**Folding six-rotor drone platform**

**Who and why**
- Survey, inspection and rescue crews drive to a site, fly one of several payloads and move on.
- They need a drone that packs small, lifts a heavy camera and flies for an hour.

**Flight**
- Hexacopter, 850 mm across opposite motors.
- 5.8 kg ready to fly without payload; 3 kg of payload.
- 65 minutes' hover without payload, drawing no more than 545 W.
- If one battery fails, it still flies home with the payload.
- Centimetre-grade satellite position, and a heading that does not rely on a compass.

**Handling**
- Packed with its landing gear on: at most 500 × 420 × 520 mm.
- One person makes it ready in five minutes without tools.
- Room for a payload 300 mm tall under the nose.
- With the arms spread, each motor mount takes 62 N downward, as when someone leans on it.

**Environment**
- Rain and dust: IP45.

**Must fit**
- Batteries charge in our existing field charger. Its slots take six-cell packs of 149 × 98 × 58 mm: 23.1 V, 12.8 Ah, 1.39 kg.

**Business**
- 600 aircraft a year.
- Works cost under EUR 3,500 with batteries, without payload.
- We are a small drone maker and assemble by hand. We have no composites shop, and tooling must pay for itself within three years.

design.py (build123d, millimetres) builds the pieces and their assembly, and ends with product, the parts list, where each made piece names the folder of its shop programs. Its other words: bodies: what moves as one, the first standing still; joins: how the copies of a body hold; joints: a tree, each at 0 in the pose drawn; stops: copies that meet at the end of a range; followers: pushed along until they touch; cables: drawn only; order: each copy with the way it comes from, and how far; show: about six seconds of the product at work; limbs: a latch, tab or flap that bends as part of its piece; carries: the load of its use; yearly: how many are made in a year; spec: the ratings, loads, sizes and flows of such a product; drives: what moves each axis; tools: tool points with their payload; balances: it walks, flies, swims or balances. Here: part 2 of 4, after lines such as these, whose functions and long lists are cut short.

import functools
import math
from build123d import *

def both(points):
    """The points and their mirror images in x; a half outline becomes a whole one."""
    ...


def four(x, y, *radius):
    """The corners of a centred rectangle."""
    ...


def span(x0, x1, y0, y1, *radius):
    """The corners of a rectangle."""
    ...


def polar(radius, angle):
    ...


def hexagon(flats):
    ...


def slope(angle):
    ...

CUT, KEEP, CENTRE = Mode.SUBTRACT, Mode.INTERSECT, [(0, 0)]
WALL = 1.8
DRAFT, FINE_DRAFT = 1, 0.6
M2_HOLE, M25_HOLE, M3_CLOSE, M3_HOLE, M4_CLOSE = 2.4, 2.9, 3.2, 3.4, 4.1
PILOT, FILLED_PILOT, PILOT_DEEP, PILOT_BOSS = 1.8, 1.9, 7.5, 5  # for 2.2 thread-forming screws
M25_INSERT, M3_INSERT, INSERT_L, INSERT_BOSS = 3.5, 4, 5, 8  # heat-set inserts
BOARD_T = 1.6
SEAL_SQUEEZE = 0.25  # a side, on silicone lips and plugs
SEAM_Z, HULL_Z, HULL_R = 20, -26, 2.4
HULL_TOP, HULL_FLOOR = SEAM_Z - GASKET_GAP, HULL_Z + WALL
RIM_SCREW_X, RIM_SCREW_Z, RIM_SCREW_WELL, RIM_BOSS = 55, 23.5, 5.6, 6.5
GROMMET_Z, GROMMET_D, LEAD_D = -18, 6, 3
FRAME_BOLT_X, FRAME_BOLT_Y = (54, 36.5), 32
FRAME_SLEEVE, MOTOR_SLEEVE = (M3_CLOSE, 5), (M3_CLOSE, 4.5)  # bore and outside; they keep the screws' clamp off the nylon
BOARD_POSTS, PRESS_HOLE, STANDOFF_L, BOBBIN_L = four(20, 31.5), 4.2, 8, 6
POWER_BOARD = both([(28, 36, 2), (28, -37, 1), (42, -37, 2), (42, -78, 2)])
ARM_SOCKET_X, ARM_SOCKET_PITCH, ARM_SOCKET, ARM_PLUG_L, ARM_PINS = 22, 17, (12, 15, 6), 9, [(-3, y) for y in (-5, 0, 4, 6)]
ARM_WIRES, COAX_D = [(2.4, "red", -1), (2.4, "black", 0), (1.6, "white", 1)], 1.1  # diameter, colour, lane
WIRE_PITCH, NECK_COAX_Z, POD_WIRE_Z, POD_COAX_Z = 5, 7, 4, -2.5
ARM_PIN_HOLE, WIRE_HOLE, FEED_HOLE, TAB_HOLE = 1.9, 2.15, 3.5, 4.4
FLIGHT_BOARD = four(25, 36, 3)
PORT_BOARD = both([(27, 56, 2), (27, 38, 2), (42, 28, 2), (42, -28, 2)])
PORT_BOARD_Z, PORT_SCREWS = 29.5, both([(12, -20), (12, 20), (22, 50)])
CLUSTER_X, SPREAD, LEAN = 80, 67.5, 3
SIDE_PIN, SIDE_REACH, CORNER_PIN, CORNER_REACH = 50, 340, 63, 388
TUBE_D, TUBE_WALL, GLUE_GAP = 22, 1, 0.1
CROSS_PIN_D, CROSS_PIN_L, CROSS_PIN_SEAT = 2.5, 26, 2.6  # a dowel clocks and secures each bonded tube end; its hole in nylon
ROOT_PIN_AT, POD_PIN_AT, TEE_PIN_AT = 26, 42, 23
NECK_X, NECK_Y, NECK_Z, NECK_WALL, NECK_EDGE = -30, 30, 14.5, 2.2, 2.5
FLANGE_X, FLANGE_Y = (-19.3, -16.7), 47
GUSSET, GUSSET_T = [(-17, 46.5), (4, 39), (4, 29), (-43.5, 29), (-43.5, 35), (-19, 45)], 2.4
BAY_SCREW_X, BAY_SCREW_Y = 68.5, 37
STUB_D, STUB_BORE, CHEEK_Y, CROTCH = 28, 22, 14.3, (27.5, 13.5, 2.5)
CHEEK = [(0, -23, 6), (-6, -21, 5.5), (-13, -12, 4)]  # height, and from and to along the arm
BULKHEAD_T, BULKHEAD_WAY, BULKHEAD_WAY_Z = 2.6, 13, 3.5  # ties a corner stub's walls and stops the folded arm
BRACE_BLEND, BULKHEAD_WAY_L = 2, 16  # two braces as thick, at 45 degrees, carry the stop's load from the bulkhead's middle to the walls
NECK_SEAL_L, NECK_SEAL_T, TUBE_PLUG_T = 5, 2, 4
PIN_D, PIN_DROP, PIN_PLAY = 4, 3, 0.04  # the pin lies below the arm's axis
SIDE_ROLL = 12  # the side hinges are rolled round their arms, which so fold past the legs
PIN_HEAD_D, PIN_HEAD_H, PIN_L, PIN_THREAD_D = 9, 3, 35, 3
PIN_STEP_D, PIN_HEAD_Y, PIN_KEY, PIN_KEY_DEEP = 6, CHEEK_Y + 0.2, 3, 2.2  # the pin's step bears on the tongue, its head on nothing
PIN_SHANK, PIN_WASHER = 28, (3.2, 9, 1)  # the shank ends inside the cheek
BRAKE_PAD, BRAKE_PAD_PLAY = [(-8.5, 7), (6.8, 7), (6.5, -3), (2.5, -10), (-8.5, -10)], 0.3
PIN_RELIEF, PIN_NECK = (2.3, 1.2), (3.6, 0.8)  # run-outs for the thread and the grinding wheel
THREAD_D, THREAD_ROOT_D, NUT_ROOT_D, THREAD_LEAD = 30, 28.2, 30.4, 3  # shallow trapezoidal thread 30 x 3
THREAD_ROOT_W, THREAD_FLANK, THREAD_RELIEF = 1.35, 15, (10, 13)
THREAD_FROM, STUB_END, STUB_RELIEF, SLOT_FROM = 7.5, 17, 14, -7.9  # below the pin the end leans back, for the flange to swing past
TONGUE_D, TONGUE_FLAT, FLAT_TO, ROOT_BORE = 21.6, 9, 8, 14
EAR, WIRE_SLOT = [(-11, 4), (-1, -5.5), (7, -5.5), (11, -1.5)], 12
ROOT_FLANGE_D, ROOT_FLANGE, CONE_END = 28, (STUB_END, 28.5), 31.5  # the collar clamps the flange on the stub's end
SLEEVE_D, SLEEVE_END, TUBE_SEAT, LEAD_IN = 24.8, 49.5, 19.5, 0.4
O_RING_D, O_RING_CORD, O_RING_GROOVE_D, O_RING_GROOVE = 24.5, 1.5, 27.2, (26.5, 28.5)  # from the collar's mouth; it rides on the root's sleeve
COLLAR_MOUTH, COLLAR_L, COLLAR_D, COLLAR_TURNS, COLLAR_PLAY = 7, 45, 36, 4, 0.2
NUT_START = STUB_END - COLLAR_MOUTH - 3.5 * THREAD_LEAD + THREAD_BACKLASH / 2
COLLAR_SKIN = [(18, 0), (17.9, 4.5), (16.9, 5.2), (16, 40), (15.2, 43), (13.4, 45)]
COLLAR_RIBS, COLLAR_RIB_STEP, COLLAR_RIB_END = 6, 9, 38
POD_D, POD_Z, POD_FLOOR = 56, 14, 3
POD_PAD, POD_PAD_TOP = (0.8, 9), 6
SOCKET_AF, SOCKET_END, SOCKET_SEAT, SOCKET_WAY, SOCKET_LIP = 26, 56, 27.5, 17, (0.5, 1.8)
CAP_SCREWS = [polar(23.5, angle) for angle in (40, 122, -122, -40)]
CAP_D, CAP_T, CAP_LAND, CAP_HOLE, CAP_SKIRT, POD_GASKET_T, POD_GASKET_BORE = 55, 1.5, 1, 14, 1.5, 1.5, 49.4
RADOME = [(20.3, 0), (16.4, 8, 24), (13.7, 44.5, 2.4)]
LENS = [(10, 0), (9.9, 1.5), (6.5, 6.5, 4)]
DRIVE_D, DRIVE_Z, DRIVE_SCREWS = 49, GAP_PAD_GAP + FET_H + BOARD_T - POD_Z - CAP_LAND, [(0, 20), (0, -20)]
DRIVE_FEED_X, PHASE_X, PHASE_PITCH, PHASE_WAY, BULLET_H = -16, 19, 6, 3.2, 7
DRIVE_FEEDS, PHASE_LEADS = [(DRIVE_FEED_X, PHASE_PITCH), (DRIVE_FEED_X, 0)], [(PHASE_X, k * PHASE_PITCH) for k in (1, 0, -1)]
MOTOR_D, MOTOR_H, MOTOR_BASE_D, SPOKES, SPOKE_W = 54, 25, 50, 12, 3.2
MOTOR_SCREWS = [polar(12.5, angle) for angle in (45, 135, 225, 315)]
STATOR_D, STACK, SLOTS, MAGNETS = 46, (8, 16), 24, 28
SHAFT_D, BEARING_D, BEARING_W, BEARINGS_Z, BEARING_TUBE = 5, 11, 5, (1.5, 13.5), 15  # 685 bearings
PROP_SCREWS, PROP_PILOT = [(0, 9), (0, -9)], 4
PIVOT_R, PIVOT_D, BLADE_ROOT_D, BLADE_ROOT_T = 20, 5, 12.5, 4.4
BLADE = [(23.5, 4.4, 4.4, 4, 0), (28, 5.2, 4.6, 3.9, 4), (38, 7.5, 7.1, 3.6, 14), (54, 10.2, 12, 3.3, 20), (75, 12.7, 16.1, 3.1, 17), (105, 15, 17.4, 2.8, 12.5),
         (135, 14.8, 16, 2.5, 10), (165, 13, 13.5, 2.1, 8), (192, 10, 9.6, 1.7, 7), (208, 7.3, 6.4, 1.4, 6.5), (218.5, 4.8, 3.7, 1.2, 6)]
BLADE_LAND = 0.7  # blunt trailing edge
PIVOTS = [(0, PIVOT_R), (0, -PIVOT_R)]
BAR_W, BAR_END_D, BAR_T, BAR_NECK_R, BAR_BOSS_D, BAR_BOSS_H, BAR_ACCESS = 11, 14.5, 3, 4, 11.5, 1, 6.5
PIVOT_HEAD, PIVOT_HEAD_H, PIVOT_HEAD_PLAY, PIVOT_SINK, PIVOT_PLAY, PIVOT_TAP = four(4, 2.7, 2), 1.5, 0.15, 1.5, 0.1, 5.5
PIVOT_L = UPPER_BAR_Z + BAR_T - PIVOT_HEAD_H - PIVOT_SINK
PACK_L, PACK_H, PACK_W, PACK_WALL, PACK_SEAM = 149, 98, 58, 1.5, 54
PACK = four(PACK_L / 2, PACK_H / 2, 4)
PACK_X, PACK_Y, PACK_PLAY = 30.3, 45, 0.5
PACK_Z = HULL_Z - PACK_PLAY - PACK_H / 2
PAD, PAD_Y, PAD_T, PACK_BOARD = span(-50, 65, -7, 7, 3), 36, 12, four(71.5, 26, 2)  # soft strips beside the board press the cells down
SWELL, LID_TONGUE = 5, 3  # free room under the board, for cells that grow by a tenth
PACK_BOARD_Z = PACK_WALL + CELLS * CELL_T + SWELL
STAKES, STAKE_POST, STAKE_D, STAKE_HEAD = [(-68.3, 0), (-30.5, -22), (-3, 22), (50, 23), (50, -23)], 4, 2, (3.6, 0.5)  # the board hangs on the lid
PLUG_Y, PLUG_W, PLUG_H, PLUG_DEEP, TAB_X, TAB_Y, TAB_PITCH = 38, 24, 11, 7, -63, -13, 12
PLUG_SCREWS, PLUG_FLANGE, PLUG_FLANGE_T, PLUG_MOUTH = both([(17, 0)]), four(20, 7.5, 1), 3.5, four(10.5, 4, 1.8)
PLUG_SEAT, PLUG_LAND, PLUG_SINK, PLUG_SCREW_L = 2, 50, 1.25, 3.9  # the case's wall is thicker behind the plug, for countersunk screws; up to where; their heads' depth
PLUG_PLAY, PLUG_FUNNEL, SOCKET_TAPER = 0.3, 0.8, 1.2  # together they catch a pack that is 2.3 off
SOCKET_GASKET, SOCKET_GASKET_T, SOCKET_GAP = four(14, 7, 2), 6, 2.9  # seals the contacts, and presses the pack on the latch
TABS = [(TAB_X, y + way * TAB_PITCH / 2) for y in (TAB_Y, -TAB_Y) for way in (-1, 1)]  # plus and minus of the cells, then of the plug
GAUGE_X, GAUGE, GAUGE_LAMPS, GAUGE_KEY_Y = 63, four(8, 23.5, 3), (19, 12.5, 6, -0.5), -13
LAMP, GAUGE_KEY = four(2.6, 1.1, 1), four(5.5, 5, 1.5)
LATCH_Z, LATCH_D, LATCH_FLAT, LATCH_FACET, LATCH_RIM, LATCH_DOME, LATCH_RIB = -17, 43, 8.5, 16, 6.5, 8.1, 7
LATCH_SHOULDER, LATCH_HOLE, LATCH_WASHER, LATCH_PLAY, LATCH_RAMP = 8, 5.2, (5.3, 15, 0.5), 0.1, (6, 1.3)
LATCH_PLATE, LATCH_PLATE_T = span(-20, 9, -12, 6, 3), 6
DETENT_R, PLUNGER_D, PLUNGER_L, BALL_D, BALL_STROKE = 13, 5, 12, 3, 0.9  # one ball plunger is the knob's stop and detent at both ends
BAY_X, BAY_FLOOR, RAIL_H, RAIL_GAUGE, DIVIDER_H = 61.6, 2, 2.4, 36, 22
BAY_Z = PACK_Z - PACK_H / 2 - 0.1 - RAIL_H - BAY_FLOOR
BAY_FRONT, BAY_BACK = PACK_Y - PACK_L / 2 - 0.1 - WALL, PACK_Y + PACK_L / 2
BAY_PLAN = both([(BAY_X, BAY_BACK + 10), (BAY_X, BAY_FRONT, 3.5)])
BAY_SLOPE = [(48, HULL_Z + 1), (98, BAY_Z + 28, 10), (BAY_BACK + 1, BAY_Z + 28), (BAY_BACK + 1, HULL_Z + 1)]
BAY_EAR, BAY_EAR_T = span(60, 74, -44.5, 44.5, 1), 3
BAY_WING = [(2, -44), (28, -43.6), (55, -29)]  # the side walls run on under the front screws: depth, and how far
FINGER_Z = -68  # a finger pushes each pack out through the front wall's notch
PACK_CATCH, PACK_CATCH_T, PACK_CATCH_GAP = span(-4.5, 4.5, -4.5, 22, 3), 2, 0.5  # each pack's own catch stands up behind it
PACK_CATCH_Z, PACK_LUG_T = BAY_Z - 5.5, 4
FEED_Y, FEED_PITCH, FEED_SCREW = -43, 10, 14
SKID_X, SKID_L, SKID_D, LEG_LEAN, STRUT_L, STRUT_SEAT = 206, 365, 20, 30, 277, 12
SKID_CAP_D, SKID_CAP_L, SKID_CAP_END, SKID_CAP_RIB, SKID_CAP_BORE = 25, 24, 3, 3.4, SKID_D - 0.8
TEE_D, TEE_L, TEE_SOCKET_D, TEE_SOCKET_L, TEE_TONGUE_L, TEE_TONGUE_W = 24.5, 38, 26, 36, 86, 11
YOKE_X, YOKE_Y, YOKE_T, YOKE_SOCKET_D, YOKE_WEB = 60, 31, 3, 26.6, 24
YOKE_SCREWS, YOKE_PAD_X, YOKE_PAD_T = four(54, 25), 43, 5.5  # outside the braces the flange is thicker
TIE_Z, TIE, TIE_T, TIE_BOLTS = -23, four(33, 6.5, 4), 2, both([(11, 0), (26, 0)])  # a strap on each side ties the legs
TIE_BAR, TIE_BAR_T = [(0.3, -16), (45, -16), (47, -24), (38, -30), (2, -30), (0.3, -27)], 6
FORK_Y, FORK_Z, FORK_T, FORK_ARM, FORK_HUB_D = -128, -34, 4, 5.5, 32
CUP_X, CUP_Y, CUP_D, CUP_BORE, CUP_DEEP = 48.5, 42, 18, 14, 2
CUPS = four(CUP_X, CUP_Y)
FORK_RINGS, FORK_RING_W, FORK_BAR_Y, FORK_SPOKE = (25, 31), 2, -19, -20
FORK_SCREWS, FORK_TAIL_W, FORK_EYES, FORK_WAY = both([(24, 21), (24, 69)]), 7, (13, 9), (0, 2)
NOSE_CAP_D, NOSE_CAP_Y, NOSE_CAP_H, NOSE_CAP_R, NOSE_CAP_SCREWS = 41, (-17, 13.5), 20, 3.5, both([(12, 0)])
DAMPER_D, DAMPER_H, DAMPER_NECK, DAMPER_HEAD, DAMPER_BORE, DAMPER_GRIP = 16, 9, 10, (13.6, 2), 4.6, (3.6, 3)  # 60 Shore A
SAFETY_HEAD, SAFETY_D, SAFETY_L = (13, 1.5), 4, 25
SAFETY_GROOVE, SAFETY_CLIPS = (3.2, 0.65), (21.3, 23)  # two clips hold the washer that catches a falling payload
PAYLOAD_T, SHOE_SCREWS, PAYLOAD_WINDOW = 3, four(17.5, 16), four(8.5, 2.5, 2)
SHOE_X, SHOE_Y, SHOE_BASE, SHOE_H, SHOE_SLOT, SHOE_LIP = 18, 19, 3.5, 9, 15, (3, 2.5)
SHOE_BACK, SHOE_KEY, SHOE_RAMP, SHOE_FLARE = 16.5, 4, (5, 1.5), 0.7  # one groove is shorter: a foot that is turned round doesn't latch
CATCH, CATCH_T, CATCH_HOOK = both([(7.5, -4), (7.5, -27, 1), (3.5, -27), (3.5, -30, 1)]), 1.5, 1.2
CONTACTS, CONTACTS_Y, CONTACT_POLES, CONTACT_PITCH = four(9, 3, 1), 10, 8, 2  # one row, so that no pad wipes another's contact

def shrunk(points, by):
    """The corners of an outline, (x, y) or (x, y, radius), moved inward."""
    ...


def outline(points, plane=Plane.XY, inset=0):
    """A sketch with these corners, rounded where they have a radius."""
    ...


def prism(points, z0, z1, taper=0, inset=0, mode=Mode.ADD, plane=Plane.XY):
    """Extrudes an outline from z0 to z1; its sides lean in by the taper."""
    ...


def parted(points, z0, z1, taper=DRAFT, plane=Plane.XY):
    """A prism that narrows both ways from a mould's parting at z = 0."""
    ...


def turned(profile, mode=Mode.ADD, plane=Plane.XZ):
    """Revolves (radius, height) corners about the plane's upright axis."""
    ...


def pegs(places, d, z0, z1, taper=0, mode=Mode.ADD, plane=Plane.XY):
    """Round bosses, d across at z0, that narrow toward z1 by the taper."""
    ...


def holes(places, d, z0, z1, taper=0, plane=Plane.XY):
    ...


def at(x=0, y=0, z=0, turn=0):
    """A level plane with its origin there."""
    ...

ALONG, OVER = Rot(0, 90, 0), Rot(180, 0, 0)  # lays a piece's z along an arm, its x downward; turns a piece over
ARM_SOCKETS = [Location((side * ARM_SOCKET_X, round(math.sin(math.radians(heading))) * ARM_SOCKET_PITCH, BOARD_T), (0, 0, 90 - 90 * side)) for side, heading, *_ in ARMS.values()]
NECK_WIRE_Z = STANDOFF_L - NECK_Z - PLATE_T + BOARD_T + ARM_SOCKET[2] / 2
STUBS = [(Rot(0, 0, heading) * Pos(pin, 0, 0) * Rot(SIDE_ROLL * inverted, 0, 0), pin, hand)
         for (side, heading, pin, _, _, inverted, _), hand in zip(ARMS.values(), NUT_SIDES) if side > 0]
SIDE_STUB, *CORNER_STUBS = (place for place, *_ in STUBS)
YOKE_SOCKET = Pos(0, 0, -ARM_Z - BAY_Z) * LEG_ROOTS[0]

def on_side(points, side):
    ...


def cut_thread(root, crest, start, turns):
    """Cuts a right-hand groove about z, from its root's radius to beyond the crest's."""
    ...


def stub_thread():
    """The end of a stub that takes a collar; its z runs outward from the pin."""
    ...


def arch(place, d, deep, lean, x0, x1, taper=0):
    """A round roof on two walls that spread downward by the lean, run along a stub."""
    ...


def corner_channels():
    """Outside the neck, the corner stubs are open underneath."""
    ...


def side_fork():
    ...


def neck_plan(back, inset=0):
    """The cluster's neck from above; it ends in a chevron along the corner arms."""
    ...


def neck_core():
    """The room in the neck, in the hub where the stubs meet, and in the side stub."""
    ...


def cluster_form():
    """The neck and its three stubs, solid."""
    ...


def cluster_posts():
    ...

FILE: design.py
def cluster_moulding():
    posts, hanger_x = cluster_posts(), BAY_SCREW_X - CLUSTER_X
    hangers, rim_boss = [(hanger_x, way * BAY_SCREW_Y) for way in (1, -1)], [(RIM_SCREW_X - CLUSTER_X, 0)]
    wall, relief = STUB_BORE / 2 + 0.6, [(STUB_END, -PIN_DROP), (STUB_END + 1, -STUB_D), (STUB_END - (STUB_D - PIN_DROP) * slope(STUB_RELIEF), -STUB_D)]
    back, side, half = SLOT_FROM - BULKHEAD_T, STUB_D / 2, BULKHEAD_T / math.sqrt(2)
    braced = both([(side, SLOT_FROM - 0.05), (side, back), (half, back, BRACE_BLEND), (side, back + half - side), (side, back - half - side), (0, back - half, BRACE_BLEND)])
    with BuildPart() as bulkhead:
        prism([(x, y, *blend) for y, x, *blend in braced], -NECK_Z, NECK_Z, -FINE_DRAFT)
        add(arch(Location(), 2 * wall, NECK_Z + 1, 0, -STUB_D, 0), mode=KEEP)
    with BuildPart() as cluster:
        add(cluster_form())
        for place, *_ in STUBS:
            add(place * ALONG * stub_thread())
            prism(relief, -STUB_D, STUB_D, mode=CUT, plane=Plane(place * Plane.XZ.location))
            prism(four(6, CHEEK_Y), 0, 2.5, FINE_DRAFT, plane=Plane(place))  # cheeks for the pin's head and nut
            loft([outline(span(x0, x1, -CHEEK_Y, CHEEK_Y), Plane(place).offset(z), -z * slope(FINE_DRAFT)) for z, x0, x1 in CHEEK], ruled=True)
        parted(span(*FLANGE_X, -FLANGE_Y, FLANGE_Y), -NECK_Z, HULL_TOP, FINE_DRAFT)  # fills the hull's notch
        for way in (1, -1):
            parted([(x, way * y) for x, y in GUSSET], -GUSSET_T / 2, GUSSET_T / 2)
            parted([(posts[2][0], way * (FRAME_BOLT_Y - 2.5)), (NECK_X, way * (NECK_Y - 1.9)), (NECK_X + 2, way * (NECK_Y - 3)), (FLANGE_X[0] + 1, way * (NECK_Y - 3)),
                    (FLANGE_X[0] + 1, way * FRAME_BOLT_Y), (posts[2][0], way * FRAME_BOLT_Y)], -NECK_Z, NECK_Z)  # wall between the bolts
            pegs(posts, INSERT_BOSS, 0, way * NECK_Z, FINE_DRAFT)
            for rib in (span(hanger_x - GUSSET_T / 2, hanger_x + GUSSET_T / 2, NECK_Y - 1, BAY_SCREW_Y), span(FLANGE_X[1] - 1, hanger_x, BAY_SCREW_Y - 2, BAY_SCREW_Y + 2)):
                prism([(x, way * y) for x, y in rib], -NECK_Z, 0, -FINE_DRAFT)  # ribs tie the bay's bosses to neck and flange
        pegs(rim_boss, RIM_BOSS, SEAM_Z, NECK_Z, -DRAFT)
        pegs(hangers, INSERT_BOSS, HULL_Z, 0, -FINE_DRAFT)
        for room in (neck_core(), corner_channels(), side_fork()):
            add(room, mode=CUT)
        add([place * bulkhead.part for place in CORNER_STUBS])
        for place, _, hand in STUBS:
            for way, play in ((-hand, BRAKE_PAD[0][1] * slope(FINE_DRAFT)), (hand, BRAKE_PAD_PLAY)):
                drafted = Rot(0, 0, -way * FINE_DRAFT) if place is SIDE_STUB else Rot(-way * FINE_DRAFT, 0, 0)
                prism(BRAKE_PAD, way * (TONGUE_FLAT + play), way * wall, plane=Plane(place * drafted * Plane.XZ.location))
        for way in (1, -1):
            holes(posts, M4_CLOSE, 0, way * NECK_Z, -FINE_DRAFT)
        holes(rim_boss, M25_INSERT, SEAM_Z, SEAM_Z - INSERT_L - 1)
        holes(hangers, M3_INSERT, HULL_Z, -GUSSET_T, FINE_DRAFT)
        for inset in (5, 9):  # chevron grooves on top
            front, back = (shrunk(neck_plan(NECK_X, by), 4)[1:4] for by in (inset - 4, inset - 2.5))
            prism(front + back[::-1], NECK_Z - 0.3, NECK_Z, mode=CUT)
    return cluster.part


def make_arm_cluster():
    with BuildPart() as cluster:
        add(cluster_moulding())
        holes(cluster_posts(), FRAME_SLEEVE[1] + GLUE_GAP, -NECK_Z, NECK_Z)
        for place, _, hand in STUBS:
            for d, way in ((PIN_D, -hand), (PIN_STEP_D, hand)):
                holes([(0, -PIN_DROP)], d, 0, way * (CHEEK_Y + 1), plane=Plane(place * Plane.XZ.location))  # reamed H8
        for place in CORNER_STUBS:
            holes([(0, BULKHEAD_WAY_Z)], BULKHEAD_WAY, 0, SLOT_FROM - BULKHEAD_WAY_L, plane=Plane(place * Plane.YZ.location))
    return cluster.part


def make_neck_seal():
    """Closes a cluster's neck round the wires; its z runs outward, its y up."""
    mouth = four(NECK_Y - NECK_WALL, NECK_Z - NECK_WALL, 3)
    with BuildPart() as seal:
        prism(mouth, 0, NECK_SEAL_L, FINE_DRAFT, -2 * SEAL_SQUEEZE)
        chamfer(seal.edges().group_by(Axis.Z)[-1], LEAD_IN)
        prism(mouth, 0, NECK_SEAL_L - NECK_SEAL_T, DRAFT, NECK_SEAL_T - SEAL_SQUEEZE, CUT)
        for d, _, lane in ARM_WIRES:  # a knife cut along this row lets the plugs pass
            holes([(row * ARM_SOCKET_PITCH + lane * WIRE_PITCH, NECK_WIRE_Z) for row in (-1, 0, 1)], d - SEAL_SQUEEZE, 0, NECK_SEAL_L)
        holes([(0, NECK_COAX_Z)], COAX_D - 0.1, 0, NECK_SEAL_L)
    return seal.part


def make_tube_plug():
    """Seals the tube's outer end, and keeps the wires' pull off the drive board."""
    with BuildPart() as plug:
        pegs(CENTRE, TUBE_D - 2 * (TUBE_WALL - SEAL_SQUEEZE), 0, -TUBE_PLUG_T)
        chamfer(plug.edges().sort_by(Axis.Z)[0], LEAD_IN)
        holes(CENTRE, SOCKET_WAY, 0, NECK_SEAL_T - TUBE_PLUG_T, DRAFT)
        for d, _, lane in ARM_WIRES:  # a knife cut along this row lets the plugs pass
            holes([(lane * WIRE_PITCH, POD_WIRE_Z)], d - SEAL_SQUEEZE, 0, -TUBE_PLUG_T)
        holes([(0, POD_COAX_Z)], COAX_D - 0.1, 0, -TUBE_PLUG_T)  # takes the antenna lead, or lets a corner pod breathe
    return plug.part


def make_tube_root():
    tail, seat = EAR[1][1], TUBE_D / 2 + GLUE_GAP
    with BuildPart() as root:
        turned([(ROOT_BORE / 2, tail), (TONGUE_D / 2 - LEAD_IN, tail), (TONGUE_D / 2, tail + LEAD_IN), (TONGUE_D / 2, ROOT_FLANGE[0]),
                (ROOT_FLANGE_D / 2, ROOT_FLANGE[0]), (ROOT_FLANGE_D / 2, ROOT_FLANGE[1]), (SLEEVE_D / 2, CONE_END),
                (SLEEVE_D / 2, SLEEVE_END - LEAD_IN), (SLEEVE_D / 2 - LEAD_IN, SLEEVE_END), (seat + LEAD_IN, SLEEVE_END),
                (seat, SLEEVE_END - LEAD_IN), (seat, TUBE_SEAT), (ROOT_BORE / 2, TUBE_SEAT)])
        prism(span(0, TONGUE_D, -WIRE_SLOT / 2, WIRE_SLOT / 2), tail, 0, mode=CUT)  # folded, the wires bend round the pin and meet no edge
        for way in (1, -1):
            prism(span(-TONGUE_D, TONGUE_D, way * TONGUE_FLAT, way * TONGUE_D), tail, FLAT_TO, mode=CUT)
        for a, b in (EAR[:2], EAR[:1:-1]):  # the tail is bevelled to swing inside the stub
            prism([a, b, (a[0], tail)], -TONGUE_D, TONGUE_D, mode=CUT, plane=Plane.XZ)
        holes([(PIN_DROP, 0)], PIN_D, -TONGUE_D, TONGUE_D, plane=Plane.XZ)  # reamed H8
        holes([(0, ROOT_PIN_AT)], CROSS_PIN_D, -TONGUE_D, TONGUE_D, plane=Plane.XZ)
    return root.part


def make_hinge_pin():
    step, shank, thread = (PIN_STEP_D - 2 * PIN_PLAY) / 2, (PIN_D - PIN_PLAY) / 2, PIN_THREAD_D / 2
    step_end, thread_from = PIN_HEAD_Y - TONGUE_FLAT, PIN_SHANK + PIN_RELIEF[1]
    with BuildPart() as pin:
        turned([(0, -PIN_HEAD_H), (PIN_HEAD_D / 2, -PIN_HEAD_H), (PIN_HEAD_D / 2, 0), (step, 0), (step, step_end),
                (PIN_NECK[0] / 2, step_end), (PIN_NECK[0] / 2, step_end + PIN_NECK[1]), (shank, step_end + PIN_NECK[1]),
                (shank, PIN_SHANK), (PIN_RELIEF[0] / 2, PIN_SHANK), (PIN_RELIEF[0] / 2, thread_from), (thread, thread_from),
                (thread, PIN_L - LEAD_IN), (thread - LEAD_IN, PIN_L), (0, PIN_L)])
        prism(hexagon(PIN_KEY), -PIN_HEAD_H, PIN_KEY_DEEP - PIN_HEAD_H, mode=CUT)  # a key holds the pin against its lock nut
        holes(CENTRE, PIN_KEY, -PIN_HEAD_H, 0)
    return pin.part


def collar_moulding():
    """Its z runs outward along the tube from its mouth."""
    land, sleeve = ROOT_FLANGE_D / 2 + COLLAR_PLAY, SLEEVE_D / 2 + 2 * COLLAR_PLAY
    cone = (CONE_END - ROOT_FLANGE[1]) / (ROOT_FLANGE_D - SLEEVE_D) * 2
    seat = [(r, ROOT_FLANGE[1] - COLLAR_MOUTH + (ROOT_FLANGE_D / 2 - r) * cone) for r in (land - 0.09, sleeve)]
    lip = SLEEVE_END - COLLAR_MOUTH + 0.5
    with BuildPart() as rib:
        loft([outline(span(16, COLLAR_D / 2 - 0.15, -0.9, 0.9), at(z=COLLAR_SKIN[1][1])), outline(span(15.5, COLLAR_D / 2 - 0.6, -0.55, 0.55), at(z=COLLAR_RIB_END))], ruled=True)
    with BuildPart() as collar:
        turned([(THREAD_D / 2 + 0.5, 0), (land + 0.14, 0.9), *seat, (sleeve - 0.25, lip), (TUBE_D / 2 + 0.4, lip), (TUBE_D / 2 + 0.35, COLLAR_L), *COLLAR_SKIN[::-1]])
        with Locations(*[Rot(0, 0, 90 * group + (k - (COLLAR_RIBS - 1) / 2) * COLLAR_RIB_STEP) for group in range(4) for k in range(COLLAR_RIBS)]):
            add(rib.part)
        for plane in (Plane.XZ, Plane.YZ):  # scallops in the nose
            prism(both([(6, COLLAR_L + 0.2), (3.5, COLLAR_L - 1)]), -COLLAR_D, COLLAR_D, mode=CUT, plane=plane)
    return collar.part


def make_collar():
    root, crest, (start, end) = NUT_ROOT_D / 2, ROOT_FLANGE_D / 2, THREAD_RELIEF
    with BuildPart() as collar:
        add(collar_moulding())
        turned([(crest, start), (root + 0.1, start), (root + 0.1, end), (crest, end + 1.3)], CUT)  # thread relief
        turned(span(SLEEVE_D / 2, O_RING_GROOVE_D / 2, *O_RING_GROOVE), CUT)
        cut_thread(root, crest, NUT_START, 4)
    return collar.part


def socket_core():
    """The pod's seat for the arm tube, and the wires' way behind it."""
    with BuildPart() as core:
        pegs(CENTRE, TUBE_D + GLUE_GAP, -SOCKET_SEAT, -SOCKET_END, -FINE_DRAFT, plane=Plane.YZ)
        pegs(CENTRE, SOCKET_WAY, -SOCKET_SEAT, 5 - SOCKET_SEAT, DRAFT, plane=Plane.YZ)
    return core.part


def pod_moulding():
    flat, ceiling, (proud, lip) = SOCKET_AF / 2, POD_Z - POD_FLOOR, SOCKET_LIP
    corner = flat * slope(22.5)
    octagon = both([(corner, flat), (flat - 0.1, corner), (flat, 0), (flat - 0.1, -corner), (corner, -flat)])
    with BuildPart() as pad:  # on the outer side
        for z in (-POD_Z, POD_PAD_TOP):
            pegs(CENTRE, POD_D + 2 * POD_PAD[0], 0, z, FINE_DRAFT)
        prism(both([(POD_PAD[1] - 0.5, POD_Z), (POD_PAD[1], 0), (POD_PAD[1] - 0.5, -POD_Z)]), 0, POD_D, mode=KEEP, plane=Plane.YZ)
    with BuildPart() as pod:
        for way in (1, -1):
            pegs(CENTRE, POD_D, 0, way * POD_Z, FINE_DRAFT)
        chamfer(pod.edges().group_by(Axis.Z)[-1], 0.8)
        add(pad.part)
        prism(octagon, lip - SOCKET_END, -POD_D / 4, plane=Plane.YZ)
        for end, taper in ((-SOCKET_END, 30), (2 * lip - SOCKET_END, 20)):  # lip round the socket's mouth
            prism(octagon, lip - SOCKET_END, end, taper, -proud, plane=Plane.YZ)
        holes(CENTRE, POD_D - 2 * WALL, -POD_Z, ceiling, FINE_DRAFT)
        for x, y in CAP_SCREWS:
            boss, nose = at(x, y, turn=math.degrees(math.atan2(y, x))), [(-2.4, 2.4, 2.3), (-2.4, -2.4, 2.3)]
            prism([(3.5, -2.4), (3.5, 2.4), *nose], -POD_Z, ceiling, -FINE_DRAFT, plane=boss)
            prism([(0.4, -2.4), (0.4, 2.4), *nose], -POD_Z, -POD_Z - CAP_LAND, plane=boss)  # the cover bears here, inside its gasket
        pegs(DRIVE_SCREWS, PILOT_BOSS, DRIVE_Z, ceiling, -FINE_DRAFT)
        holes(CAP_SCREWS, FILLED_PILOT, -POD_Z - CAP_LAND, PILOT_DEEP - POD_Z)
        holes(DRIVE_SCREWS, FILLED_PILOT, DRIVE_Z, DRIVE_Z + PILOT_DEEP)
        holes(MOTOR_SCREWS, MOTOR_SLEEVE[1] - 0.05, ceiling, POD_Z)
        holes(on_side(PHASE_LEADS, -1), PHASE_WAY, ceiling, POD_Z)
        add(socket_core(), mode=CUT)
    return pod.part


def make_motor_pod():
    with BuildPart() as pod:
        add(pod_moulding())
        holes([(-POD_PIN_AT, 0)], CROSS_PIN_SEAT, -SOCKET_AF, SOCKET_AF, plane=Plane.XZ)
    return pod.part


def make_pod_cover():
    """Closes a pod and cools its drive in the rotor's wind."""
    with BuildPart() as cover:
        turned(span(CAP_HOLE / 2, CAP_D / 2, 0, CAP_T))
        holes(CAP_SCREWS, M2_HOLE, 0, CAP_T)
    return cover.part


def make_pod_gasket():
    with BuildPart() as gasket:
        turned(span(POD_GASKET_BORE / 2, CAP_D / 2, 0, POD_GASKET_T))
    return gasket.part


def radome_room(wall):
    foot, top = RADOME[0][0], RADOME[-1][1]
    room = shrunk([(-5, -5), (foot, -5), (foot, CAP_SKIRT), *RADOME[1:], (-5, top)], wall)[2:-1]
    with BuildPart() as core:
        turned([(0, 0), (room[0][0] + 0.05, 0), *room, (0, top - wall)])
    return core.part


def make_lamp_lens():
    spigot, top = (CAP_HOLE - GLUE_GAP) / 2, LENS[-1][1]
    with BuildPart() as lens:
        turned([(spigot - 1, -CAP_T), (spigot, -CAP_T), (spigot, 0), *LENS, (0, top), (0, top - WALL), (spigot - 1.2, top - WALL, 3)])
    return lens.part


def make_antenna_cap():
    """The antenna's base centres it on the pod's cover."""
    with BuildPart() as cap:
        turned([(0, 0), RADOME[0], (RADOME[0][0] - 0.05, CAP_SKIRT), *RADOME[1:], (0, RADOME[-1][1])])
        add(radome_room(PACK_WALL), mode=CUT)
    return cap.part


# Propellers

def hub_bar():
    with BuildSketch() as bar:
        Rectangle(BAR_W, 2 * PIVOT_R)
        with Locations(*PIVOTS):
            Circle(BAR_END_D / 2)
        fillet([v for v in bar.vertices() if abs(abs(v.X) - BAR_W / 2) < 0.01], BAR_NECK_R)
    return bar.sketch


def make_lower_hub_bar():
    with BuildPart() as bar:
        extrude(hub_bar(), BAR_T)
        holes(CENTRE, PROP_PILOT, 0, BAR_T)
        holes(PROP_SCREWS + PIVOTS, M3_CLOSE, 0, BAR_T)
        holes(PIVOTS, PIVOT_D, PIVOT_SINK, BAR_T)
    return bar.part

def make_upper_hub_bar():
    with BuildPart() as bar:
        extrude(hub_bar(), BAR_T - BAR_BOSS_H)
        pegs(PIVOTS, BAR_BOSS_D, 0, BAR_T)
        holes(PROP_SCREWS, BAR_ACCESS, 0, BAR_T)
        holes(PIVOTS, PIVOT_D, 0, BAR_T)
        for x, y in PIVOTS:  # these pockets keep the pins from turning
            prism(PIVOT_HEAD, BAR_T - PIVOT_HEAD_H, BAR_T, inset=-PIVOT_HEAD_PLAY, mode=CUT, plane=at(x, y))
    return bar.part


def make_blade_pin():
    with BuildPart() as pin:
        pegs(CENTRE, PIVOT_D - PIVOT_PLAY, 0, PIVOT_L)
        prism(PIVOT_HEAD, PIVOT_L, PIVOT_L + PIVOT_HEAD_H)
        holes(CENTRE, 3, 0, PIVOT_TAP)  # M3
        holes(CENTRE, 2.5, 0, PIVOT_TAP + 1.5)
    return pin.part


def blade_section(radius, lead, trail, thick, angle):
    """A cambered aerofoil, its leading edge toward +y."""
    def point(share, way):
        y = lead - share * (lead + trail)
        half = thick * 1.3 * math.sqrt(share) * (1 - share) * (1 - BLADE_LAND / thick / 3) + BLADE_LAND / 2 * share
        camber = min(angle / 6, 1) * 0.9 * thick * share * (1 - share)
        return y, y * slope(angle) + camber + way * half

    shares = (1, 0.75, 0.5, 0.3, 0.14, 0.04)
    with BuildSketch(Plane.YZ.offset(radius - PIVOT_R)) as section:
        with BuildLine():
            back = Spline(*[point(s, 1) for s in shares], point(0, 0), *[point(s, -1) for s in reversed(shares)])
            Line(back @ 1, back @ 0)
        make_face()
    return section.sketch


@functools.cache
def make_ccw_blade():
    radius, half = BLADE_ROOT_D / 2, BLADE_ROOT_T / 2
    with BuildPart() as blade:
        loft([blade_section(*row) for row in BLADE])
        turned([(0, -half), (radius - 0.05, -half), (radius, 0), (radius - 0.05, half), (0, half)], plane=Plane.YZ)
        holes(CENTRE, PIVOT_D + 0.1, -BLADE_ROOT_T, BLADE_ROOT_T)
    return blade.part


def make_cw_blade():
    with BuildPart() as blade:
        add(make_ccw_blade())
        mirror(about=Plane.XZ, mode=Mode.REPLACE)
    return blade.part


# Batteries and their bay

def make_battery_bay():
    floor = BAY_Z + BAY_FLOOR
    with BuildPart() as bay:
        prism(BAY_PLAN, BAY_Z, HULL_Z, -FINE_DRAFT)
        for side in (1, -1):
            prism(on_side(BAY_EAR, side), HULL_Z, HULL_Z - BAY_EAR_T, DRAFT)
            for y in (-BAY_SCREW_Y - 5.5, -BAY_SCREW_Y + 5.5, BAY_SCREW_Y - 5.5, BAY_SCREW_Y + 5.5):  # brackets under the ear
                loft([outline(on_side(span(BAY_X, x, y - half, y + half), side), at(z=HULL_Z - drop)) for x, half, drop in ((73, 0.9, 2), (BAY_X + 0.6, 0.6, 26))], ruled=True)
            loft([outline(on_side(span(BAY_X - 1.3, BAY_X + 1.25, y, BAY_FRONT + 4.5), side), at(z=HULL_Z - drop), drop * slope(FINE_DRAFT)) for drop, y in BAY_WING], ruled=True)
        prism(BAY_PLAN, floor, HULL_Z, -FINE_DRAFT, WALL, CUT)
        for x, aside in ((x, way * RAIL_GAUGE / 2) for x in (PACK_X, -PACK_X) for way in (1, -1)):  # the rails follow the case's draft, so that it stands upright
            top = PACK_Z - PACK_H / 2 + (PACK_SEAM - PACK_W / 2 - aside - 1) * slope(FINE_DRAFT)
            prism(span(-0.9, 0.9, BAY_FRONT + 1, BAY_BACK + 1), floor, top, DRAFT, plane=at(x + aside))
        prism(span(-0.8, 0.8, BAY_FRONT + 1, BAY_BACK + 1), floor, floor + DIVIDER_H, FINE_DRAFT)
        prism(BAY_SLOPE, -80, 80, mode=CUT, plane=Plane.YZ)
        prism(span(-80, 80, BAY_BACK, BAY_BACK + 20), BAY_Z, HULL_Z, -DRAFT, mode=CUT)  # the mouth
        for x in (PACK_X, -PACK_X):
            prism(four(PLUG_W / 2 + 0.5, 4), FINGER_Z, HULL_Z, -DRAFT, mode=CUT, plane=at(x, BAY_FRONT))
            prism(four(PLUG_FLANGE[0][0] + 0.5, 4), PACK_Z + PLUG_Y - PLUG_H, HULL_Z, -DRAFT, mode=CUT, plane=at(x, BAY_FRONT))
        holes(YOKE_SCREWS, M3_HOLE, BAY_Z, floor)
        holes(four(BAY_SCREW_X, BAY_SCREW_Y), M3_HOLE, HULL_Z - BAY_EAR_T, HULL_Z)
        for x in (PACK_X, -PACK_X):  # lugs for the packs' catches
            prism(span(x - 6, x + 6, BAY_BACK - PACK_LUG_T, BAY_BACK - 0.5), BAY_Z + 1, PACK_CATCH_Z - 5.5, FINE_DRAFT)
            pegs([(x, PACK_CATCH_Z)], 9, 1 - BAY_BACK, -BAY_BACK - PACK_CATCH_GAP, plane=Plane.XZ)
            holes([(x, PACK_CATCH_Z)], M3_HOLE, -BAY_BACK - 1, PACK_LUG_T + 1 - BAY_BACK, plane=Plane.XZ)
    return bay.part


PLUG_FACE = Plane((-PACK_L / 2, PLUG_Y, PACK_W / 2), x_dir=(0, 0, 1), z_dir=(1, 0, 0))
PLUG_WALL = PLUG_FACE.location * Location((0, 0, (PACK_SEAM - PACK_W / 2) * slope(FINE_DRAFT)), (0, FINE_DRAFT, 0))
SOCKET_FACE = Plane((0, PACK_Y - PACK_L / 2 - FEED_Y - SOCKET_GAP, PACK_Z + PLUG_Y - HULL_Z), x_dir=(1, 0, 0), z_dir=(0, 1, 0))


def make_battery_case():
    land = PACK_SEAM * slope(FINE_DRAFT) + PLUG_SEAT - PACK_L / 2
    with BuildPart() as room:
        prism(PACK, PACK_SEAM, PACK_WALL, FINE_DRAFT, PACK_WALL)
        prism(span(-PACK_L, land, PLUG_Y - 8.5, PACK_H), 0, PLUG_LAND, FINE_DRAFT, mode=CUT)  # leaves the wall thicker behind the plug
    with BuildPart() as case:
        prism(PACK, PACK_SEAM, 0, FINE_DRAFT)
        fillet(case.edges().group_by(Axis.Z)[0], 2)
        add(room.part, mode=CUT)
        prism(four(PLUG_W / 2, PLUG_H / 2, 1), -1, 3, inset=-0.05, mode=CUT, plane=PLUG_FACE)
        holes(PLUG_SCREWS, M25_HOLE, -1, 3, plane=PLUG_FACE)
        holes(PLUG_SCREWS, 5.2, -0.1, PLUG_SINK, 45, Plane(PLUG_WALL))  # countersinks
    return case.part


def gauge_keys(z0, z1, inset, mode):
    for y in GAUGE_LAMPS:
        prism(LAMP, z0, z1, inset=inset, mode=mode, plane=at(GAUGE_X, y))
    prism(GAUGE_KEY, z0, z1, inset=inset, mode=mode, plane=at(GAUGE_X, GAUGE_KEY_Y))


def make_battery_lid(staked=True):
    ceiling, (head_d, head_h) = PACK_W - PACK_WALL, STAKE_HEAD
    with BuildPart() as lid:
        prism(PACK, PACK_SEAM, PACK_W, DRAFT)
        fillet(lid.edges().group_by(Axis.Z)[-1], 2)
        prism(PACK, PACK_SEAM, PACK_SEAM - LID_TONGUE, FINE_DRAFT, PACK_WALL + GLUE_GAP)  # bonded into the case
        prism(PACK, PACK_SEAM - LID_TONGUE, ceiling, DRAFT, PACK_WALL + 1.1, CUT)
        prism(GAUGE, PACK_W - 0.4, PACK_W, mode=CUT, plane=at(GAUGE_X))
        gauge_keys(ceiling, PACK_W, 0, CUT)
        pegs(STAKES, STAKE_POST, PACK_BOARD_Z + BOARD_T, ceiling, -DRAFT)
        pegs(STAKES, STAKE_D, PACK_BOARD_Z, PACK_BOARD_Z + BOARD_T)
        if staked:
            pegs(STAKES, head_d, PACK_BOARD_Z, PACK_BOARD_Z - head_h)
        else:
            pegs(STAKES, STAKE_D, PACK_BOARD_Z, PACK_BOARD_Z - head_h * (head_d / STAKE_D) ** 2, DRAFT)
    return lid.part


def make_gauge_keypad():
    ceiling, board = PACK_W - PACK_WALL, PACK_BOARD_Z + BOARD_T
    with BuildPart() as keypad:
        prism(GAUGE, board, ceiling + SEAL_SQUEEZE, DRAFT, plane=at(GAUGE_X))
        prism(GAUGE, board, ceiling - 1, DRAFT, 1.2, CUT, at(GAUGE_X))
        gauge_keys(ceiling, PACK_W - 0.2, 0.1, Mode.ADD)
        pegs([(GAUGE_X, GAUGE_KEY_Y)], 3, ceiling - 1, board + 1.8, DRAFT)  # presses the board's switch
    return keypad.part


def make_cell_pad():
    with BuildPart() as pad:
        prism(PAD, 0, PAD_T)
    return pad.part


def make_socket_gasket():
    with BuildPart() as gasket:
        prism(SOCKET_GASKET, 0, SOCKET_GASKET_T)
        prism(PLUG_MOUTH, 0, SOCKET_GASKET_T, inset=PLUG_PLAY, mode=CUT)
    return gasket.part


def latch_form(inset, lift=0):
    radius, top, flat = LATCH_D / 2 - inset, LATCH_DOME - inset + lift, LATCH_FLAT + lift / 2
    with BuildPart() as form:
        turned([(0, 0), (radius, 0), (radius - 0.2, LATCH_RIM - inset + lift), (8, top, 30), (0, top)])
        prism(both([(LATCH_FACET, -flat), (2 * LATCH_FACET, 0), (2 * LATCH_FACET, LATCH_D)]), 0, 2 * LATCH_DOME, 2, inset, KEEP)
    return form.part


def detent_track(width):
    with BuildSketch() as track:
        SlotArc(Edge.make_circle(DETENT_R, end_angle=180, start_angle=0), width)
    return track.sketch


def make_battery_latch():
    """A domed half-turn knob; its round side, toward +y, stands behind both batteries."""
    hub, (ramp_l, ramp_h) = LATCH_SHOULDER - WALL - LATCH_WASHER[2] - LATCH_PLAY, LATCH_RAMP
    nose, groove = PLUNGER_L - LATCH_PLATE_T - WALL - LATCH_WASHER[2], PLUNGER_D + 2 * LATCH_PLAY
    dimple = 2 * (BALL_STROKE + (math.sqrt(2) - 1) * BALL_D / 2)
    with BuildPart() as latch:
        add(latch_form(0.3, 1.2))
        prism(four(LATCH_RIB / 2, LATCH_D), 0, 2 * LATCH_DOME, DRAFT, mode=KEEP)  # grip rib
        add(latch_form(0))
        add(latch_form(WALL), mode=CUT)
        pegs(CENTRE, 13.5, 0, LATCH_DOME - 1, -DRAFT)
        extrude(detent_track(groove + 2 * PACK_WALL), LATCH_RIM, dir=(0, 0, 1), taper=-FINE_DRAFT)  # the plunger runs in this groove
        extrude(detent_track(groove), nose + LATCH_PLAY, dir=(0, 0, 1), taper=FINE_DRAFT, mode=CUT)
        holes(both([(DETENT_R, 0)]), dimple, nose, nose + BALL_STROKE + LATCH_PLAY, 45)
        holes(CENTRE, LATCH_HOLE, 0, hub)
        holes(CENTRE, 10.4, hub, 2 * LATCH_DOME, -DRAFT)
        prism([(-LATCH_FLAT - 0.5, 0), (ramp_l - LATCH_FLAT, 0), (-LATCH_FLAT - 0.5, ramp_h)], -LATCH_D, LATCH_D, mode=CUT, plane=Plane.YZ)  # wedges the packs home
    return latch.part


def make_latch_plate():
    """Takes the latch screw and the plunger, and spreads the packs' push over the hull's tail."""
    with BuildPart() as plate:
        prism(LATCH_PLATE, 0, LATCH_PLATE_T)
        holes(CENTRE, 4, 0, LATCH_PLATE_T)  # M4
        holes([(-DETENT_R, 0)], PLUNGER_D, 0, LATCH_PLATE_T)  # M5
    return plate.part


def make_pack_catch():
    """Its y points up when it is closed."""
    with BuildPart() as catch:
        prism(PACK_CATCH, 0, PACK_CATCH_T)
        holes(CENTRE, M3_CLOSE, 0, PACK_CATCH_T)
    return catch.part


# Legs

def yoke_core():
    """The room for a leg's root; its two flats keep the leg from turning."""
    plane = Plane(YOKE_SOCKET)
    with BuildPart() as core:
        pegs(CENTRE, TONGUE_D + 0.7, ROOT_FLANGE[0], -30, FINE_DRAFT, plane=plane)
        for way in (1, -1):
            prism(span(-15, 15, way * (TONGUE_FLAT + 0.2), way * 15), FLAT_TO - 1, -31, -FINE_DRAFT, mode=CUT, plane=plane)
        split(bisect_by=at(z=-YOKE_T), keep=Keep.BOTTOM)
    return core.part


def socket_moulding():
    """Half of the yoke under the bay: the halves butt above, and two straps tie their bars below."""
    plane, reach = Plane(YOKE_SOCKET), YOKE_SOCKET.position.X
    with BuildPart() as thread:
        add(stub_thread())
        prism(four(STUB_D / 2, THREAD_D), 0, STUB_END + 2, mode=KEEP)  # flats where the mould parts
    with BuildPart() as half:
        pegs(CENTRE, YOKE_SOCKET_D, -30, ROOT_FLANGE[0], plane=plane)
        add(YOKE_SOCKET * thread.part)
        loft([outline(both([(1.4, y), (1.8, 0), (1.4, -y)]), plane.offset(z)) for z, y in ((-18, 31.5), (4, 13))], ruled=True)  # braces
        parted([(0, 0), (reach - 12, 0), (reach - 4, -YOKE_WEB), (0, -YOKE_WEB)], -YOKE_T / 2, YOKE_T / 2, plane=Plane.XZ)  # web
        parted(TIE_BAR, -TIE_BAR_T / 2, TIE_BAR_T / 2, plane=Plane.XZ)
        holes([(x, TIE_Z) for x, _ in TIE_BOLTS[:2]], M4_CLOSE, -TIE_BAR_T, TIE_BAR_T, plane=Plane.XZ)
        split(bisect_by=at(z=-1), keep=Keep.BOTTOM)
        for x, thick in ((0, YOKE_T), (YOKE_PAD_X, YOKE_PAD_T)):
            loft([outline(span(x + taper / 8, YOKE_X - taper, taper / 8 - thick - 0.3, 0), Plane.XZ.offset(y)) for y, taper in ((-YOKE_Y, 2.6), (0, 0), (YOKE_Y, 2.6))], ruled=True)
        add(yoke_core(), mode=CUT)
    return half.part


def make_leg_socket():
    with BuildPart() as socket:
        add(socket_moulding())
        holes(YOKE_SCREWS[:2], M3_HOLE, 0, -YOKE_PAD_T - 1)
    return socket.part


def make_leg_tie():
    with BuildPart() as tie:
        prism(TIE, 0, TIE_T)
        holes(TIE_BOLTS, M4_CLOSE, 0, TIE_T)
    return tie.part


def tee_cores():
    """The strut's seat, and the skid's from each end."""
    with BuildPart():
        strut = pegs(CENTRE, TUBE_D + GLUE_GAP, STRUT_SEAT, TEE_TONGUE_L, -FINE_DRAFT)
        return [strut, *[pegs(CENTRE, SKID_D + GLUE_GAP, 0, way * TEE_L / 2, -FINE_DRAFT, plane=Plane.XZ) for way in (-1, 1)]]


def tee_moulding():
    """Its z runs up the strut, its y along the skid."""
    radius = TEE_SOCKET_D / 2
    with BuildPart() as tee:
        pegs(CENTRE, TEE_D, -TEE_L / 2, TEE_L / 2, plane=Plane.XZ)
        turned([(0, 0), (TEE_D / 2 - 0.5, 0), (radius, STRUT_SEAT), (radius, TEE_SOCKET_L - 2), (TUBE_D / 2, TEE_SOCKET_L - 1), (0, TEE_SOCKET_L - 1)])
        half = TEE_TONGUE_W / 2
        prism([(8, -half), (radius + 0.5, 0.5 - half), (radius + 0.5, half - 0.5), (8, half)], TEE_SOCKET_L - 6, TEE_TONGUE_L)  # tongue that stiffens the strut
        for core in tee_cores():
            add(core, mode=CUT)
    return tee.part


def make_t_fitting():
    with BuildPart() as tee:
        add(tee_moulding())
        holes([(0, TEE_PIN_AT)], CROSS_PIN_SEAT, -TEE_SOCKET_D, TEE_SOCKET_D, plane=Plane.XZ)
    return tee.part


def make_skid_cap():
    """Its z runs inward from its end."""
    radius = SKID_CAP_D / 2
    with BuildPart() as cap:
        turned([(0, 0), (radius, 0, 1), (radius, SKID_CAP_L - 9), (SKID_D / 2 + 1, SKID_CAP_L), (0, SKID_CAP_L)])
        for k in (1, 2, 3):
            z = k * SKID_CAP_RIB
            turned([(radius + 0.1, z - 1), (radius - 1.3, z - 0.4), (radius - 1.3, z + 0.4), (radius + 0.1, z + 1)], CUT)
        holes(CENTRE, SKID_CAP_BORE, SKID_CAP_END, SKID_CAP_L)
    return cap.part


# Payload mount

def cross(arm, eye):
    """Four arms from the middle to the dampers."""
    with BuildSketch() as arms:
        for way in (1, -1):
            Rectangle(2 * math.hypot(CUP_X, CUP_Y), arm, rotation=way * math.degrees(math.atan2(CUP_Y, CUP_X)))
        with Locations(*CUPS):
            Circle(eye / 2)
        fillet([v for v in arms.vertices() if abs(v.X) > arm and math.hypot(v.X, v.Y) < math.hypot(CUP_X, CUP_Y) - 0.45 * eye], arm)
    return arms.sketch


def make_nose_fork():
    with BuildPart() as fork:
        with BuildSketch():
            for radius in reversed(FORK_RINGS):
                Circle(radius)
                Circle(radius - FORK_RING_W, mode=CUT)
            for way in (1, -1):
                Polygon((0, 0), (CUP_X, way * CUP_Y), (-CUP_X, way * CUP_Y), align=None, mode=CUT)
            for angle in (FORK_SPOKE, 180 - FORK_SPOKE):
                with Locations(polar((sum(FORK_RINGS) - FORK_RING_W) / 2, angle)):
                    Rectangle(FORK_RINGS[1] - FORK_RINGS[0], FORK_RING_W, rotation=angle)
            add(cross(FORK_ARM, CUP_D))
            Circle(FORK_HUB_D / 2)
            with Locations((0, FORK_BAR_Y)):
                Rectangle(-2 * FORK_BAR_Y * CUP_X / CUP_Y, 3)
                Rectangle(FORK_HUB_D / 2, 8, align=(Align.CENTER, Align.MIN))
            (x, front), (_, back) = FORK_SCREWS[:2]
            with Locations(*both([(x, (front + back) / 2)])):
                Rectangle(FORK_TAIL_W, back - front)  # tails under the hull
            for y, d in zip((front, back), FORK_EYES):
                with Locations(*both([(x, y)])):
                    Circle(d / 2)
        extrude(amount=FORK_T)
        holes(CUPS, DAMPER_NECK, 0, FORK_T)
        holes([*CUPS, FORK_WAY], CUP_BORE, FORK_T - CUP_DEEP, FORK_T)
        holes([FORK_WAY], GROMMET_D, 0, FORK_T)
        holes(FORK_SCREWS, M3_HOLE, 0, FORK_T)
        holes(NOSE_CAP_SCREWS, M2_HOLE, 0, FORK_T)
    return fork.part


def nose_cap_form(inset):
    with BuildPart() as form:
        pegs(CENTRE, NOSE_CAP_D - 2 * inset, 0, NOSE_CAP_H - inset, DRAFT)
        prism(span(-NOSE_CAP_D, NOSE_CAP_D, *NOSE_CAP_Y), 0, NOSE_CAP_H, DRAFT, inset, KEEP)
        fillet(form.edges().group_by(Axis.Z)[-1], NOSE_CAP_R - inset)
    return form.part


def make_nose_cap():
    ceiling = NOSE_CAP_H - PACK_WALL
    with BuildPart() as cap:
        add(nose_cap_form(0))
        add(nose_cap_form(PACK_WALL), mode=CUT)
        pegs(NOSE_CAP_SCREWS, PILOT_BOSS, 0, ceiling, -FINE_DRAFT)
        holes(NOSE_CAP_SCREWS, PILOT, 0, PILOT_DEEP - 1)
        prism(four(GROMMET_D, 4), 0, ceiling - 1.5, DRAFT, mode=CUT, plane=at(0, NOSE_CAP_Y[1]))  # the payload lead's way
    return cap.part


def make_damper():
    """Its z runs up from the payload plate's top."""
    neck, head, top, low = DAMPER_NECK / 2, DAMPER_HEAD[0] / 2, DAMPER_H + FORK_T - CUP_DEEP, -PAYLOAD_T
    grip = top + DAMPER_HEAD[1] - DAMPER_GRIP[1]  # from here up it holds the safety pin
    with BuildPart() as damper:
        turned([(DAMPER_BORE / 2, low - DAMPER_HEAD[1]), (head - 0.8, low - DAMPER_HEAD[1]), (head, low), (neck, low), (neck, 0), (head - 0.5, 0),
                (DAMPER_D / 2 + 0.5, DAMPER_H / 2, 4), (head - 0.5, DAMPER_H), (neck, DAMPER_H), (neck, top), (head, top),
                (head - 0.8, top + DAMPER_HEAD[1]), (DAMPER_GRIP[0] / 2, top + DAMPER_HEAD[1]), (DAMPER_GRIP[0] / 2, grip), (DAMPER_BORE / 2, grip)])
    return damper.part


def make_safety_pin():
    groove_d, groove_w = SAFETY_GROOVE
    with BuildPart() as pin:
        pegs(CENTRE, SAFETY_D, 0, SAFETY_L)
        chamfer(pin.edges().sort_by(Axis.Z)[-1], LEAD_IN)
        pegs(CENTRE, SAFETY_HEAD[0], 0, -SAFETY_HEAD[1])
        for z in SAFETY_CLIPS:
            turned(span(groove_d / 2, SAFETY_D, z, z + groove_w), CUT)  # for a DIN 6799 clip
    return pin.part


def make_payload_plate():
    fork_screws = both(FORK_SCREWS[:1])
    with BuildPart() as plate:
        extrude(cross(FORK_ARM - 0.5, DAMPER_D), PAYLOAD_T)
        prism(four(SHOE_X, SHOE_Y, 3), 0, PAYLOAD_T)
        pegs(SHOE_SCREWS, RIM_BOSS + 0.5, 0, PAYLOAD_T)
        pegs(fork_screws, FORK_EYES[0], 0, PAYLOAD_T)
        holes(CUPS, DAMPER_NECK, 0, PAYLOAD_T)
        holes([*fork_screws, *NOSE_CAP_SCREWS], 6.2, 0, PAYLOAD_T)  # the screws above pass here
        prism(PAYLOAD_WINDOW, 0, PAYLOAD_T, mode=CUT, plane=at(0, CONTACTS_Y))
        holes(SHOE_SCREWS, 2.5, 0, PAYLOAD_T)  # M2.5
    return plate.part


def shoe_grooves():
    """The grooves under both lips, flared and ramped at the mouth."""
    (wide, thick), (ramp_l, ramp_h), mouth = SHOE_LIP, SHOE_RAMP, -SHOE_Y - 0.5
    inner, roof_z = SHOE_SLOT - wide - 0.5, SHOE_H - thick
    with BuildPart() as grooves:
        for side, back in ((1, SHOE_BACK - SHOE_KEY), (-1, SHOE_BACK)):
            prism(on_side([(inner, mouth), (SHOE_SLOT + SHOE_FLARE, mouth), (SHOE_SLOT + (back - mouth) * slope(FINE_DRAFT), mouth + ramp_l / 2),
                           (SHOE_SLOT, back), (inner, back)], side), SHOE_BASE, SHOE_H)
        prism([(mouth, 0), (SHOE_Y, 0), (SHOE_Y, roof_z), (mouth + ramp_l, roof_z), (mouth, roof_z + ramp_h)], -SHOE_X, SHOE_X, mode=KEEP, plane=Plane.YZ)
    return grooves.part


def make_payload_shoe():
    """Its z runs down from the payload plate. A payload slides in from the front, over the catch."""
    root, half = CATCH[0][1], CATCH[0][0]
    with BuildPart() as shoe:
        prism(four(SHOE_X, SHOE_Y, 2), 0, SHOE_H, DRAFT)
        pegs(SHOE_SCREWS, RIM_BOSS, 0, SHOE_H, DRAFT)
        prism(span(SHOE_LIP[0] - SHOE_SLOT, SHOE_SLOT - SHOE_LIP[0], -2 * SHOE_Y, SHOE_BACK), SHOE_BASE, SHOE_H, -DRAFT, mode=CUT)
        add(shoe_grooves(), mode=CUT)
        prism(span(-half - 1.2, half + 1.2, -2 * SHOE_Y, root), 0, SHOE_BASE, -DRAFT, mode=CUT)
        prism([(x, y + 0.5 * (y == root), *r) for x, y, *r in CATCH], SHOE_BASE - CATCH_T, SHOE_BASE)
        prism([(-SHOE_Y, SHOE_BASE), (-SHOE_Y, SHOE_BASE + CATCH_HOOK), (-SHOE_Y - 1, SHOE_BASE + CATCH_HOOK), (-SHOE_Y - 5, SHOE_BASE)], -half, half, plane=Plane.YZ)
        prism(CONTACTS, SHOE_BASE, 0, -DRAFT, -0.1, CUT, at(0, CONTACTS_Y))
        prism(CONTACTS, 0, 1.5, inset=-1.6, mode=CUT, plane=at(0, CONTACTS_Y))
        holes(SHOE_SCREWS, M25_HOLE - 0.2, 0, SHOE_H, -FINE_DRAFT)
    return shoe.part


# Circuit boards, bare

def make_power_board():
    with BuildPart() as board:
        prism(POWER_BOARD, 0, BOARD_T)
        holes(both([(PACK_X + way * FEED_PITCH / 2, FEED_Y) for way in (1, -1)]), FEED_HOLE, 0, BOARD_T)
        for socket in ARM_SOCKETS:
            holes(ARM_PINS[:2], ARM_PIN_HOLE, 0, -BOARD_T, plane=Plane(socket))
        holes(BOARD_POSTS, M3_CLOSE, 0, BOARD_T)
    return board.part


def make_flight_board():
    with BuildPart() as board:
        prism(FLIGHT_BOARD, 0, BOARD_T)
        holes(BOARD_POSTS, M3_CLOSE, 0, BOARD_T)
    return board.part


def make_port_board():
    with BuildPart() as board:
        prism(PORT_BOARD, 0, BOARD_T)
        holes(PORT_SCREWS, M2_HOLE, 0, BOARD_T)
    return board.part


def make_drive_board():
    with BuildPart() as board:
        pegs(CENTRE, DRIVE_D, 0, BOARD_T)
        holes(CAP_SCREWS, RIM_BOSS, 0, BOARD_T)  # clear of the pod's bosses
        holes([(-DRIVE_D / 2, 0)], 6, 0, BOARD_T)  # the antenna lead's way
        holes(DRIVE_SCREWS, M2_HOLE, 0, BOARD_T)
        holes(DRIVE_FEEDS + PHASE_LEADS, WIRE_HOLE, 0, BOARD_T)
    return board.part


def make_battery_board():
    with BuildPart() as board:
        prism(PACK_BOARD, 0, BOARD_T)
        holes(TABS, TAB_HOLE, 0, BOARD_T)
        holes(STAKES, STAKE_D + 0.2, 0, BOARD_T)
    return board.part


# Bought units

def carbon_tube(d, length, far_pin=0, twists=()):
    """Each twist is a pair of cross holes, a quarter turn on from the last; it sets the far fitting's angle to the root."""
    with BuildPart() as tube:
        turned(span(d / 2 - TUBE_WALL, d / 2, 0, length))
        for k, twist in enumerate(twists):
            for z, angle in ((ROOT_PIN_AT - TUBE_SEAT, 90 * k), (length - far_pin, 90 * k + twist)):
                holes([(0, z)], CROSS_PIN_D, -d, d, plane=Plane.XZ.rotated((0, 0, angle)))
    return tube.part


def tube_length(pin, reach):
    return reach - pin - TUBE_SEAT - SOCKET_SEAT


def make_corner_tube():
    return carbon_tube(TUBE_D, tube_length(CORNER_PIN, CORNER_REACH), POD_PIN_AT - SOCKET_SEAT, (LEAN, -LEAN))


def make_side_tube():
    return carbon_tube(TUBE_D, tube_length(SIDE_PIN, SIDE_REACH), POD_PIN_AT - SOCKET_SEAT, (LEAN - SIDE_ROLL, -LEAN - SIDE_ROLL))


def make_leg_strut():
    return carbon_tube(TUBE_D, STRUT_L, TEE_PIN_AT - STRUT_SEAT, (0,))


def make_skid_tube():
    return carbon_tube(SKID_D, SKID_L - 2 * SKID_CAP_END)


def make_motor_base():
    top = BEARINGS_Z[1] + BEARING_W
    with BuildPart() as base:
        turned([(0, 0), (MOTOR_BASE_D / 2, 0), (MOTOR_BASE_D / 2, 4), (MOTOR_BASE_D / 2 - 1.5, 4), (MOTOR_BASE_D / 2 - 1.5, 1.5), (15.5, 1.5), (15.5, 5),
                (BEARING_TUBE / 2 + 1, 5), (BEARING_TUBE / 2 + 1, STACK[0]), (BEARING_TUBE / 2, STACK[0]), (BEARING_TUBE / 2, top), (0, top)])
        holes(CENTRE, BEARING_D - 1.2, 0, top)
        holes(CENTRE, BEARING_D, 0, BEARINGS_Z[0] + BEARING_W)
        holes(CENTRE, BEARING_D, BEARINGS_Z[1], top)
        holes(MOTOR_SCREWS, 3, 0, 5)
        prism(four(2.5, PHASE_PITCH + 2, 2), 0, 2, mode=CUT, plane=at(-PHASE_X))  # the phase leads' way
    return base.part


def make_motor_stator():
    with BuildPart() as stator:
        with BuildSketch(at(z=STACK[0])):
            Circle(STATOR_D / 2)
            Circle(STATOR_D / 2 - 1, mode=CUT)
            with PolarLocations(STATOR_D / 2, SLOTS, 180 / SLOTS):
                Rectangle(3, 1.4, mode=CUT)
            Circle(14.5)
            with PolarLocations(STATOR_D / 2 - 5, SLOTS):
                Rectangle(9, 1.8)
            Circle(BEARING_TUBE / 2, mode=CUT)
        extrude(amount=STACK[1] - STACK[0])
    return stator.part


def make_motor_winding():
    with BuildPart() as coil:
        prism([(15, -1.8), (21.6, -2.5), (21.6, 2.5), (15, 1.8)], STACK[0] - 1.8, STACK[1] + 1.8)
        prism(span(14, 22, -0.9, 0.9), *STACK, mode=CUT)
    with BuildPart() as winding:
        turned(span(17, 20.5, STACK[0] - 2.4, STACK[0] - 1))  # the links between the coils
        with PolarLocations(0, SLOTS):
            add(coil.part)
    return winding.part
